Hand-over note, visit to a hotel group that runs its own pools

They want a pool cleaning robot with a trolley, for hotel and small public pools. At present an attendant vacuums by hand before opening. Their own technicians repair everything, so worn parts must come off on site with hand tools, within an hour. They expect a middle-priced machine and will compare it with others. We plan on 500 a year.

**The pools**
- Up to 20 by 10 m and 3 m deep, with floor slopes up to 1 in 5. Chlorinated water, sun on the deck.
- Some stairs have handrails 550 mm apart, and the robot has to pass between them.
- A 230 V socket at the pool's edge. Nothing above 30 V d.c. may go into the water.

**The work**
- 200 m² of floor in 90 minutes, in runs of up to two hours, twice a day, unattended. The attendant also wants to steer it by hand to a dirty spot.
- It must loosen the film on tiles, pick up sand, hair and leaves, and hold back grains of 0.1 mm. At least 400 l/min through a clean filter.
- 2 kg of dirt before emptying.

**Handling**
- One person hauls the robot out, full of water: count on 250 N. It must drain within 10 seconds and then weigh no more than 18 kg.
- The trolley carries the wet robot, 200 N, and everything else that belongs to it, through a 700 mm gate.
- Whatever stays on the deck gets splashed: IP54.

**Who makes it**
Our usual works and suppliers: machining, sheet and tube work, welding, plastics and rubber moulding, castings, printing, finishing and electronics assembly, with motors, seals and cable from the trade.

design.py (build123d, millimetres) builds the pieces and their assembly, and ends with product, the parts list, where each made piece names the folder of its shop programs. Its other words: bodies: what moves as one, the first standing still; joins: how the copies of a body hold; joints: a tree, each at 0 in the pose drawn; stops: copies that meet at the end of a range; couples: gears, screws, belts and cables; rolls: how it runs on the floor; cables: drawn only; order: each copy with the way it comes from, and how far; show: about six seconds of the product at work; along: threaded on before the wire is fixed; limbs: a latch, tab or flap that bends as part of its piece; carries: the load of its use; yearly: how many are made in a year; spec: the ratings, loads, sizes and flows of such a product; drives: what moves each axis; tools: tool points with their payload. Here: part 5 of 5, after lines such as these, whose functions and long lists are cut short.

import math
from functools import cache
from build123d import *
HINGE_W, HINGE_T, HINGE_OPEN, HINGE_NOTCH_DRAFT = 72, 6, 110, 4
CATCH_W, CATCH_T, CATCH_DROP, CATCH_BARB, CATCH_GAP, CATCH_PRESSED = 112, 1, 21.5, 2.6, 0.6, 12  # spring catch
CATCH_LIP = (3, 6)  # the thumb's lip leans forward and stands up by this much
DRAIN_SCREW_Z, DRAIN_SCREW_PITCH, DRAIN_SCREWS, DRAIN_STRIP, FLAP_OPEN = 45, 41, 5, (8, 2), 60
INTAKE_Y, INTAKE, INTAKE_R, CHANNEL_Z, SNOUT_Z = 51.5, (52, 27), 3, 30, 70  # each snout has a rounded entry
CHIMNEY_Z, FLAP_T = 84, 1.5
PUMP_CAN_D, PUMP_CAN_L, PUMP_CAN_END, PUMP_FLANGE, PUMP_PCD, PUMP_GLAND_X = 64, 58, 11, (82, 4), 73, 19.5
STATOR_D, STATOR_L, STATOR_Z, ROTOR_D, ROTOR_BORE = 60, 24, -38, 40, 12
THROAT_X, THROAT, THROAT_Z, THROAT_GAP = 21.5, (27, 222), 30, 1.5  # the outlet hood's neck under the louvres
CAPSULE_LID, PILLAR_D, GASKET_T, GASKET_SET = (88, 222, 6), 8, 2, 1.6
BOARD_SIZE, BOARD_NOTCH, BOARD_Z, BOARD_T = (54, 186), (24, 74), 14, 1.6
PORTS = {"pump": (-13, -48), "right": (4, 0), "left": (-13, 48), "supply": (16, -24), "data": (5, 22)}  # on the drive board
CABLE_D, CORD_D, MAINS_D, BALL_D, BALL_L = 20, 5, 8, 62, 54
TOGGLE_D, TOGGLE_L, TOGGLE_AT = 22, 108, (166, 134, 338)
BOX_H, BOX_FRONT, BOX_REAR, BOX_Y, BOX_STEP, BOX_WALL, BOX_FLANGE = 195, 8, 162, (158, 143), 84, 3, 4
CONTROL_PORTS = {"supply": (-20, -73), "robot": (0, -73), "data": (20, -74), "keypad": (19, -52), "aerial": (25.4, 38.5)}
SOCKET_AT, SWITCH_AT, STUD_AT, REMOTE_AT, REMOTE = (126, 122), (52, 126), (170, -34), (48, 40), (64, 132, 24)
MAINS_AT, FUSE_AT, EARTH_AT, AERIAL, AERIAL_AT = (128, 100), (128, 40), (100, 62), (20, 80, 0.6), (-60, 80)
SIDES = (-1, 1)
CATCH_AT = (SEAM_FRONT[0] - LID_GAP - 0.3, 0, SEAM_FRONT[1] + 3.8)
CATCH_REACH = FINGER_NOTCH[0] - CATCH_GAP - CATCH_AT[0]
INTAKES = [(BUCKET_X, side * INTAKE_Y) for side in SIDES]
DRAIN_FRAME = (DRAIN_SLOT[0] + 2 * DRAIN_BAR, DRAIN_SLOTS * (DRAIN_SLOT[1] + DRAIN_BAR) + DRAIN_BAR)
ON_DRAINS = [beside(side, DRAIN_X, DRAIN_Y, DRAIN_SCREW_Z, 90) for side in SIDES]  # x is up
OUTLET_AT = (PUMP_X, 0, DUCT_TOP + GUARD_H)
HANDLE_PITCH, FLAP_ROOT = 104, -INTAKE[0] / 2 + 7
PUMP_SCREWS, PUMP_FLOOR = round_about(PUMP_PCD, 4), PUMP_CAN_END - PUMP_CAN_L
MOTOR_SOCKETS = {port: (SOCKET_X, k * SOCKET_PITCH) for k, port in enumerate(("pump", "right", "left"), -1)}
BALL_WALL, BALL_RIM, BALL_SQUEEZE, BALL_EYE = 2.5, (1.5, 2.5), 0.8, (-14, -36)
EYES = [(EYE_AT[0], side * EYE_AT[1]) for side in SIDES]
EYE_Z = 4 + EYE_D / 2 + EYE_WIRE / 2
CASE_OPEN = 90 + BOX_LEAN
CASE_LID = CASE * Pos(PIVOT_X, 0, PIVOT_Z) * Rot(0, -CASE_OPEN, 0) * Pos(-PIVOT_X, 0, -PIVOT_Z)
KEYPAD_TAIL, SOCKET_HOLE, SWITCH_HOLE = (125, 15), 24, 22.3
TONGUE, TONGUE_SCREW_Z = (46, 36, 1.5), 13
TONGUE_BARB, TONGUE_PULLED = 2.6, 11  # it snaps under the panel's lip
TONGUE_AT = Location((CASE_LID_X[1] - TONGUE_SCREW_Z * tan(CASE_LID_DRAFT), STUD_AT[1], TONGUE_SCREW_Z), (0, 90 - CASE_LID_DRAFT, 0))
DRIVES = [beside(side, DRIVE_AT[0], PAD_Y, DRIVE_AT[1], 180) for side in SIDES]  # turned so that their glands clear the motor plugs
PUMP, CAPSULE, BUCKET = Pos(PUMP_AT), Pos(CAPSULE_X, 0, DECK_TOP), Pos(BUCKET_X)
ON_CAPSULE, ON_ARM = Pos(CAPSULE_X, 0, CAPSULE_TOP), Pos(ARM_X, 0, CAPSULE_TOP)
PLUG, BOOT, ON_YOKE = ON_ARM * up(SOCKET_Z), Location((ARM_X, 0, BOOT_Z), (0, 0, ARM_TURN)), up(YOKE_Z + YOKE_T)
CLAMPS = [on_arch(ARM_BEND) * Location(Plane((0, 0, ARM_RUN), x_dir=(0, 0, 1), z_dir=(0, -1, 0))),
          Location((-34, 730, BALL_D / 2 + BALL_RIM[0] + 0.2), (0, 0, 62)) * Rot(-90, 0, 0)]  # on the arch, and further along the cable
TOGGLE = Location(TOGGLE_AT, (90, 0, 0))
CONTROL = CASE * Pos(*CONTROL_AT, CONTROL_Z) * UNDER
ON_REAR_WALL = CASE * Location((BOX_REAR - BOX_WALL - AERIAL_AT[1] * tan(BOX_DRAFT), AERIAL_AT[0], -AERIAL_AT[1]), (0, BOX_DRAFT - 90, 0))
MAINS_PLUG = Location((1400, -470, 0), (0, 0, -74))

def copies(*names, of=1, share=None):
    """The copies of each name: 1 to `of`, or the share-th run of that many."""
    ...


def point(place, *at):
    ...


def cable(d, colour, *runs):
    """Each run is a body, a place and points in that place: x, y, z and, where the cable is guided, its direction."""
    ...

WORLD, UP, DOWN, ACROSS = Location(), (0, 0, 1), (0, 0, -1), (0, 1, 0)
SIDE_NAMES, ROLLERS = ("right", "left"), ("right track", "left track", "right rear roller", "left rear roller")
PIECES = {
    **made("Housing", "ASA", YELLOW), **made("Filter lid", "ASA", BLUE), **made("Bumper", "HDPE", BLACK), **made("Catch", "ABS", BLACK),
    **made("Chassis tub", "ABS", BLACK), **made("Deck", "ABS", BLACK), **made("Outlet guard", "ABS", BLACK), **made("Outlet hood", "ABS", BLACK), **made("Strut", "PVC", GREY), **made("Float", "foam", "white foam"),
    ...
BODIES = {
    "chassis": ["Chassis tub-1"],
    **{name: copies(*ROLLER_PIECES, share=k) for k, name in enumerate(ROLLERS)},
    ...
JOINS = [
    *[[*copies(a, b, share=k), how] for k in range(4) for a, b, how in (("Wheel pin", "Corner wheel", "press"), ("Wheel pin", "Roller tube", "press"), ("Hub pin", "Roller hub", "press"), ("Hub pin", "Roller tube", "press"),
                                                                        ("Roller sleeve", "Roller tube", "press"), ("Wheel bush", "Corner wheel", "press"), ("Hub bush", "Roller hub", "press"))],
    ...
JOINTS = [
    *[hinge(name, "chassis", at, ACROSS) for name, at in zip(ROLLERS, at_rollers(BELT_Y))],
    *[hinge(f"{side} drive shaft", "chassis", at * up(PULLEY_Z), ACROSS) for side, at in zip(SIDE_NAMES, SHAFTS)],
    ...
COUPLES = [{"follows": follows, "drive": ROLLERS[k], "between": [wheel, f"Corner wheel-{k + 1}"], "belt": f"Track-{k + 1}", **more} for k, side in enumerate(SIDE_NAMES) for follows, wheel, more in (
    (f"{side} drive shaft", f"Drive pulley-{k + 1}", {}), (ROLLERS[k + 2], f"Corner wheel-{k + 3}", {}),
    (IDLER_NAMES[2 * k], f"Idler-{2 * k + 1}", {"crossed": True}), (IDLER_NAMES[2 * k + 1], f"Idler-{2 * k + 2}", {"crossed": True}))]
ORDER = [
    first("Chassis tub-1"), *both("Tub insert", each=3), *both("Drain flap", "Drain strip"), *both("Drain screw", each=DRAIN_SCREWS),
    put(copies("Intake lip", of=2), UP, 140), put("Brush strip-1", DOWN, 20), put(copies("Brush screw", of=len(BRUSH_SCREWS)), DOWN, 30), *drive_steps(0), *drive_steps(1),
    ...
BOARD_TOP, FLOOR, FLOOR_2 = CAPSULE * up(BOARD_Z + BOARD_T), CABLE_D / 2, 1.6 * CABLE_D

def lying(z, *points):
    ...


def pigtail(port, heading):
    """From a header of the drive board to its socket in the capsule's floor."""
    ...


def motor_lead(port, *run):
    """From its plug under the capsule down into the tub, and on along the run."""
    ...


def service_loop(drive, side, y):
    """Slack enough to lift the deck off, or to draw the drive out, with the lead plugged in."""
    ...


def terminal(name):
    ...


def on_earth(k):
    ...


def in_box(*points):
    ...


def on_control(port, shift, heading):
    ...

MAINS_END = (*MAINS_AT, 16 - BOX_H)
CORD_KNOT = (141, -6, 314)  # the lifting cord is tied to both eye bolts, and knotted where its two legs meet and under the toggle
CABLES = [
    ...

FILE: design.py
    cable(CORD_D, "#9b9584", ("chassis", ON_YOKE * Pos(EYES[0]), (0, -3, EYE_Z, 0, 1, 0), (0, 4, EYE_Z, 0, 1, 0)), ("chassis", WORLD, CORD_KNOT, (142, 13, 375), (148, 32, 435), (160, 74, 458)),
          ("chassis", CLAMPS[0], (*BALL_EYE, -6, *UP), (*BALL_EYE, 6, *UP)),
          ("toggle", TOGGLE, (0, 40, 4), (0, TOGGLE_D / 2, 0, 0, -1, 0), (0, 0, 0, 0, -1, 0), (0, -TOGGLE_D / 2 - 3, 0, 0, -1, 0), (3, -21, 4), (0, -27, 0), (-3, -22, -4), (2, -18, -5), (4, -31, 3))),
    cable(CORD_D, "#9b9584", ("chassis", ON_YOKE * Pos(EYES[1]), (0, 3, EYE_Z, 0, -1, 0), (0, -4, EYE_Z, 0, -1, 0)), ("chassis", WORLD, (136, 9, 300), CORD_KNOT)),
    pigtail("pump", (0, 1)), pigtail("right", (-1, 0)), pigtail("left", (0, -1)),
    *[motor_lead(port, *service_loop(drive, side, MOTOR_SOCKETS[port][1])) for port, drive, side in zip(SIDE_NAMES, DRIVES, SIDES)],
    motor_lead("pump", ("chassis", WORLD, (110, -32, 75, *DOWN), (74, -26, 42, -1, 0.4, 0)), ("chassis", PUMP, (PUMP_GLAND_X, 0, -PUMP_CAN_L - 24, *UP), (PUMP_GLAND_X, 0, PUMP_FLOOR, *UP), (PUMP_GLAND_X + 2, 0, STATOR_Z - 5, *UP))),
    *[cable(3, colour, ("chassis", PLUG, (2.5 * side, -2.5, -14, *DOWN)), ("chassis", ON_ARM, (2.5 * side, -2.5, -CAPSULE_LID[2], *DOWN)),
            ("chassis", BOARD_TOP, (PORTS["supply"][0] - 16, PORTS["supply"][1] + 8 + 2.5 * side, 9), (PORTS["supply"][0] - 4, PORTS["supply"][1] + 2.5 * side, 5, 1, 0, 0))) for side, colour in zip(SIDES, ("red", "black"))],
    cable(2.5, "grey", ("chassis", PLUG, (0, 3, -14, *DOWN)), ("chassis", ON_ARM, (0, 3, -CAPSULE_LID[2], *DOWN)), ("chassis", BOARD_TOP, (-5, 14, 17), (*PORTS["data"], 6, *DOWN))),
    cable(MAINS_D, "#d9ad1e", ("trolley", MAINS_PLUG, (-48, 0, 22, -1, 0, 0)), ("trolley", WORLD, *lying(MAINS_D / 2, (1364, -335), (1332, -240), (1312, -140)), (1266, 10, 14), (1226, 70, 100), (1202, 55, 250)),
          in_box((*MAINS_AT, -BOX_H - 26, *UP), (*MAINS_END, *UP))),
    cable(2.5, "brown", in_box((*MAINS_END, *UP), (128, 72, -148), (*FUSE_AT, 30 - BOX_H, *DOWN))),
    cable(2.5, "brown", in_box((FUSE_AT[0] - 4, FUSE_AT[1], 22 - BOX_H, -1, 0, 0), (98, 70, -140), (72, 118, -75), (SWITCH_AT[0] + 4, SWITCH_AT[1] - 4, -34, *UP))),
    cable(2.5, "blue", in_box((*MAINS_END, *UP), (104, 118, -115), (SWITCH_AT[0] + 4, SWITCH_AT[1] + 4, -34, *UP))),
    cable(2.5, "green", in_box((*MAINS_END, *UP), (146, 84, -90), (142, 66, -20)), on_earth(0)),
    cable(2.5, "green", terminal("earth"), in_box((100, 72, -76), (136, 60, -24)), on_earth(0)),
    cable(2.5, "green", terminal("earth"), in_box((72, 64, -128), (46, 69, -138)), on_earth(1)),
    *[cable(2.5, colour, terminal(name), in_box((76 - 4 * side, 92, -112 + 10 * side), (SWITCH_AT[0] - 4, SWITCH_AT[1] - 4 * side, -34, *UP))) for side, name, colour in zip(SIDES, "LN", ("brown", "blue"))],
    *[cable(3.5, colour, terminal(name), in_box((88 + 3 * side, -20, -84 + 4 * side), (86 + 3 * side, 56, -56 + 2 * side)), on_control("supply", 2.5 * side, 1)) for side, name, colour in zip(SIDES, ("0 V", "24 V"), ("black", "red"))],
    *[cable(3.5, colour, on_control("robot", 2.5 * side, -1), in_box((114 + 3 * side, 92, -42), (SOCKET_AT[0] + 3 * side, SOCKET_AT[1] - 3, -20, *UP))) for side, colour in zip(SIDES, ("red", "black"))],
    cable(2.5, "grey", on_control("data", 0, -1), in_box((128, 95, -48), (SOCKET_AT[0], SOCKET_AT[1] + 4, -20, *UP))),
    cable(1.2, "black", ("trolley", CONTROL, (*CONTROL_PORTS["aerial"], BOARD_T + 1.5, *UP)), ("trolley", ON_REAR_WALL, (AERIAL[0] / 2 + 14, 0, 6), (AERIAL[0] / 2, 0, 0.8, -1, 0, 0))),
    cable(0.5, "white", in_box((*KEYPAD_TAIL, 0, *DOWN), (*KEYPAD_TAIL, -5, *DOWN)), ("trolley", CONTROL, (*CONTROL_PORTS["keypad"], -4, *UP))),
]

product = {
    "name": "Commercial pool cleaning robot with trolley",
    "yearly": 500,
    "pieces": PIECES,
    "bodies": BODIES,
    "joins": JOINS,
    "joints": JOINTS,
    "stops": [{"joint": "filter lid", "at": 0, "between": ["Filter lid-1", "Housing-1"]}, {"joint": "filter lid", "at": HINGE_OPEN, "between": ["Hinge leaf-1", "Hinge base-1"]},
              {"joint": "box lid", "at": 0, "between": ["Box lid-1", "Control box-1"]}, {"joint": "box lid", "at": CASE_OPEN, "between": ["Box lid-1", "Panel-1"]}],
    "couples": COUPLES,
    "limbs": [{"name": "catch", "of": "Catch-1", "box": [[4, -CATCH_W, 4 - CATCH_DROP], [25, CATCH_W, CATCH_LIP[1] + 1]], "at": point(Pos(CATCH_AT), CATCH_REACH - CATCH_T / 2, 0, 4 - CATCH_DROP), "axis": [0, -1, 0], "range": [0, CATCH_PRESSED]},
              {"name": "tongue", "of": "Lid tongue-1", "box": [[TONGUE_SCREW_Z + 0.5, -TONGUE[1], -5], [TONGUE[0], TONGUE[1], 5]], "at": point(CASE_LID * TONGUE_AT, TONGUE_SCREW_Z + 0.5, 0, -BOX_WALL), "axis": [0, -1, 0], "range": [0, TONGUE_PULLED]},
              *[{"name": f"{side} flap", "of": f"Flap-{k + 1}", "box": [[FLAP_ROOT, -20, -1], [INTAKE[0], 20, 3]], "at": point(Pos(INTAKES[k]), FLAP_ROOT, 0, CHIMNEY_Z + FLAP_T), "axis": [0, -1, 0], "range": [0, FLAP_OPEN]} for k, side in enumerate(SIDE_NAMES)],
              *[{"name": f"{name} drain", "of": f"Drain flap-{k + 1}", "box": [[-2 * DRAIN_FRAME[0], -DRAIN_FRAME[1], -1], [-DRAIN_STRIP[0] / 2, DRAIN_FRAME[1], 3]], "at": point(ON_DRAINS[k], -DRAIN_STRIP[0] / 2, 0, FLAP_T),
                 "axis": [SIDES[k], 0, 0], "range": [0, FLAP_OPEN]} for k, name in enumerate(SIDE_NAMES)]],
    "rolls": {"along": [1, 0, 0], "wheels": [[name, f"Roller sleeve-{k + 1}"] for k, name in enumerate(ROLLERS)]},
    "drives": [*[{"joint": ROLLERS[k], "by": copies("Gearbox", "Drive shaft", share=k), "rated": 3.4, "peak": 6.8, "speed": 300} for k in (0, 1)],
               {"joint": "pump", "by": ["Pump stator-1", "Pump rotor-1"], "rated": 0.8, "peak": 0.9, "speed": 16200}],
    "tools": [{"on": "Filter bucket-1", "at": point(BUCKET, 0, 0, CHIMNEY_Z), "payload_kg": 2}],
    "carries": [{"on": copies("Rail", of=2), "newtons": 200}],  # the wet robot on its trolley
    "cables": CABLES,
    "order": ORDER,
    "show": [{"move": {"roll": 280, "trolley": -280, "pump": -1440, "right flap": 45, "left flap": 45}, "seconds": 2},
             {"move": {"roll": -150, "trolley": 150, "pump": -3600}, "seconds": 2.5},
             {"move": {"catch": CATCH_PRESSED, "right flap": 0, "left flap": 0, "right drain": 45, "left drain": 45}, "seconds": 0.3}, {"move": {"filter lid": HINGE_OPEN}, "seconds": 1}, {"move": {"filter bucket": 260}, "seconds": 1.2}],
    "spec": {"grams": 34500, "volts": 230, "watts": 480, "ip": 54,
             "loads": [{"on": eye, "newtons": 125, "way": list(UP)} for eye in copies("Eye bolt", of=2)],  # lifted full of water, before it drains
             "flows": [{"of": "water", "bar": 0.17, "in": [*INTAKES[0], CHANNEL_Z + 5], "out": [THROAT_X, 0, OUTLET_AT[2] + THROAT_Z + 10], "open": {f"{side} flap": FLAP_OPEN for side in SIDE_NAMES}}]},
}
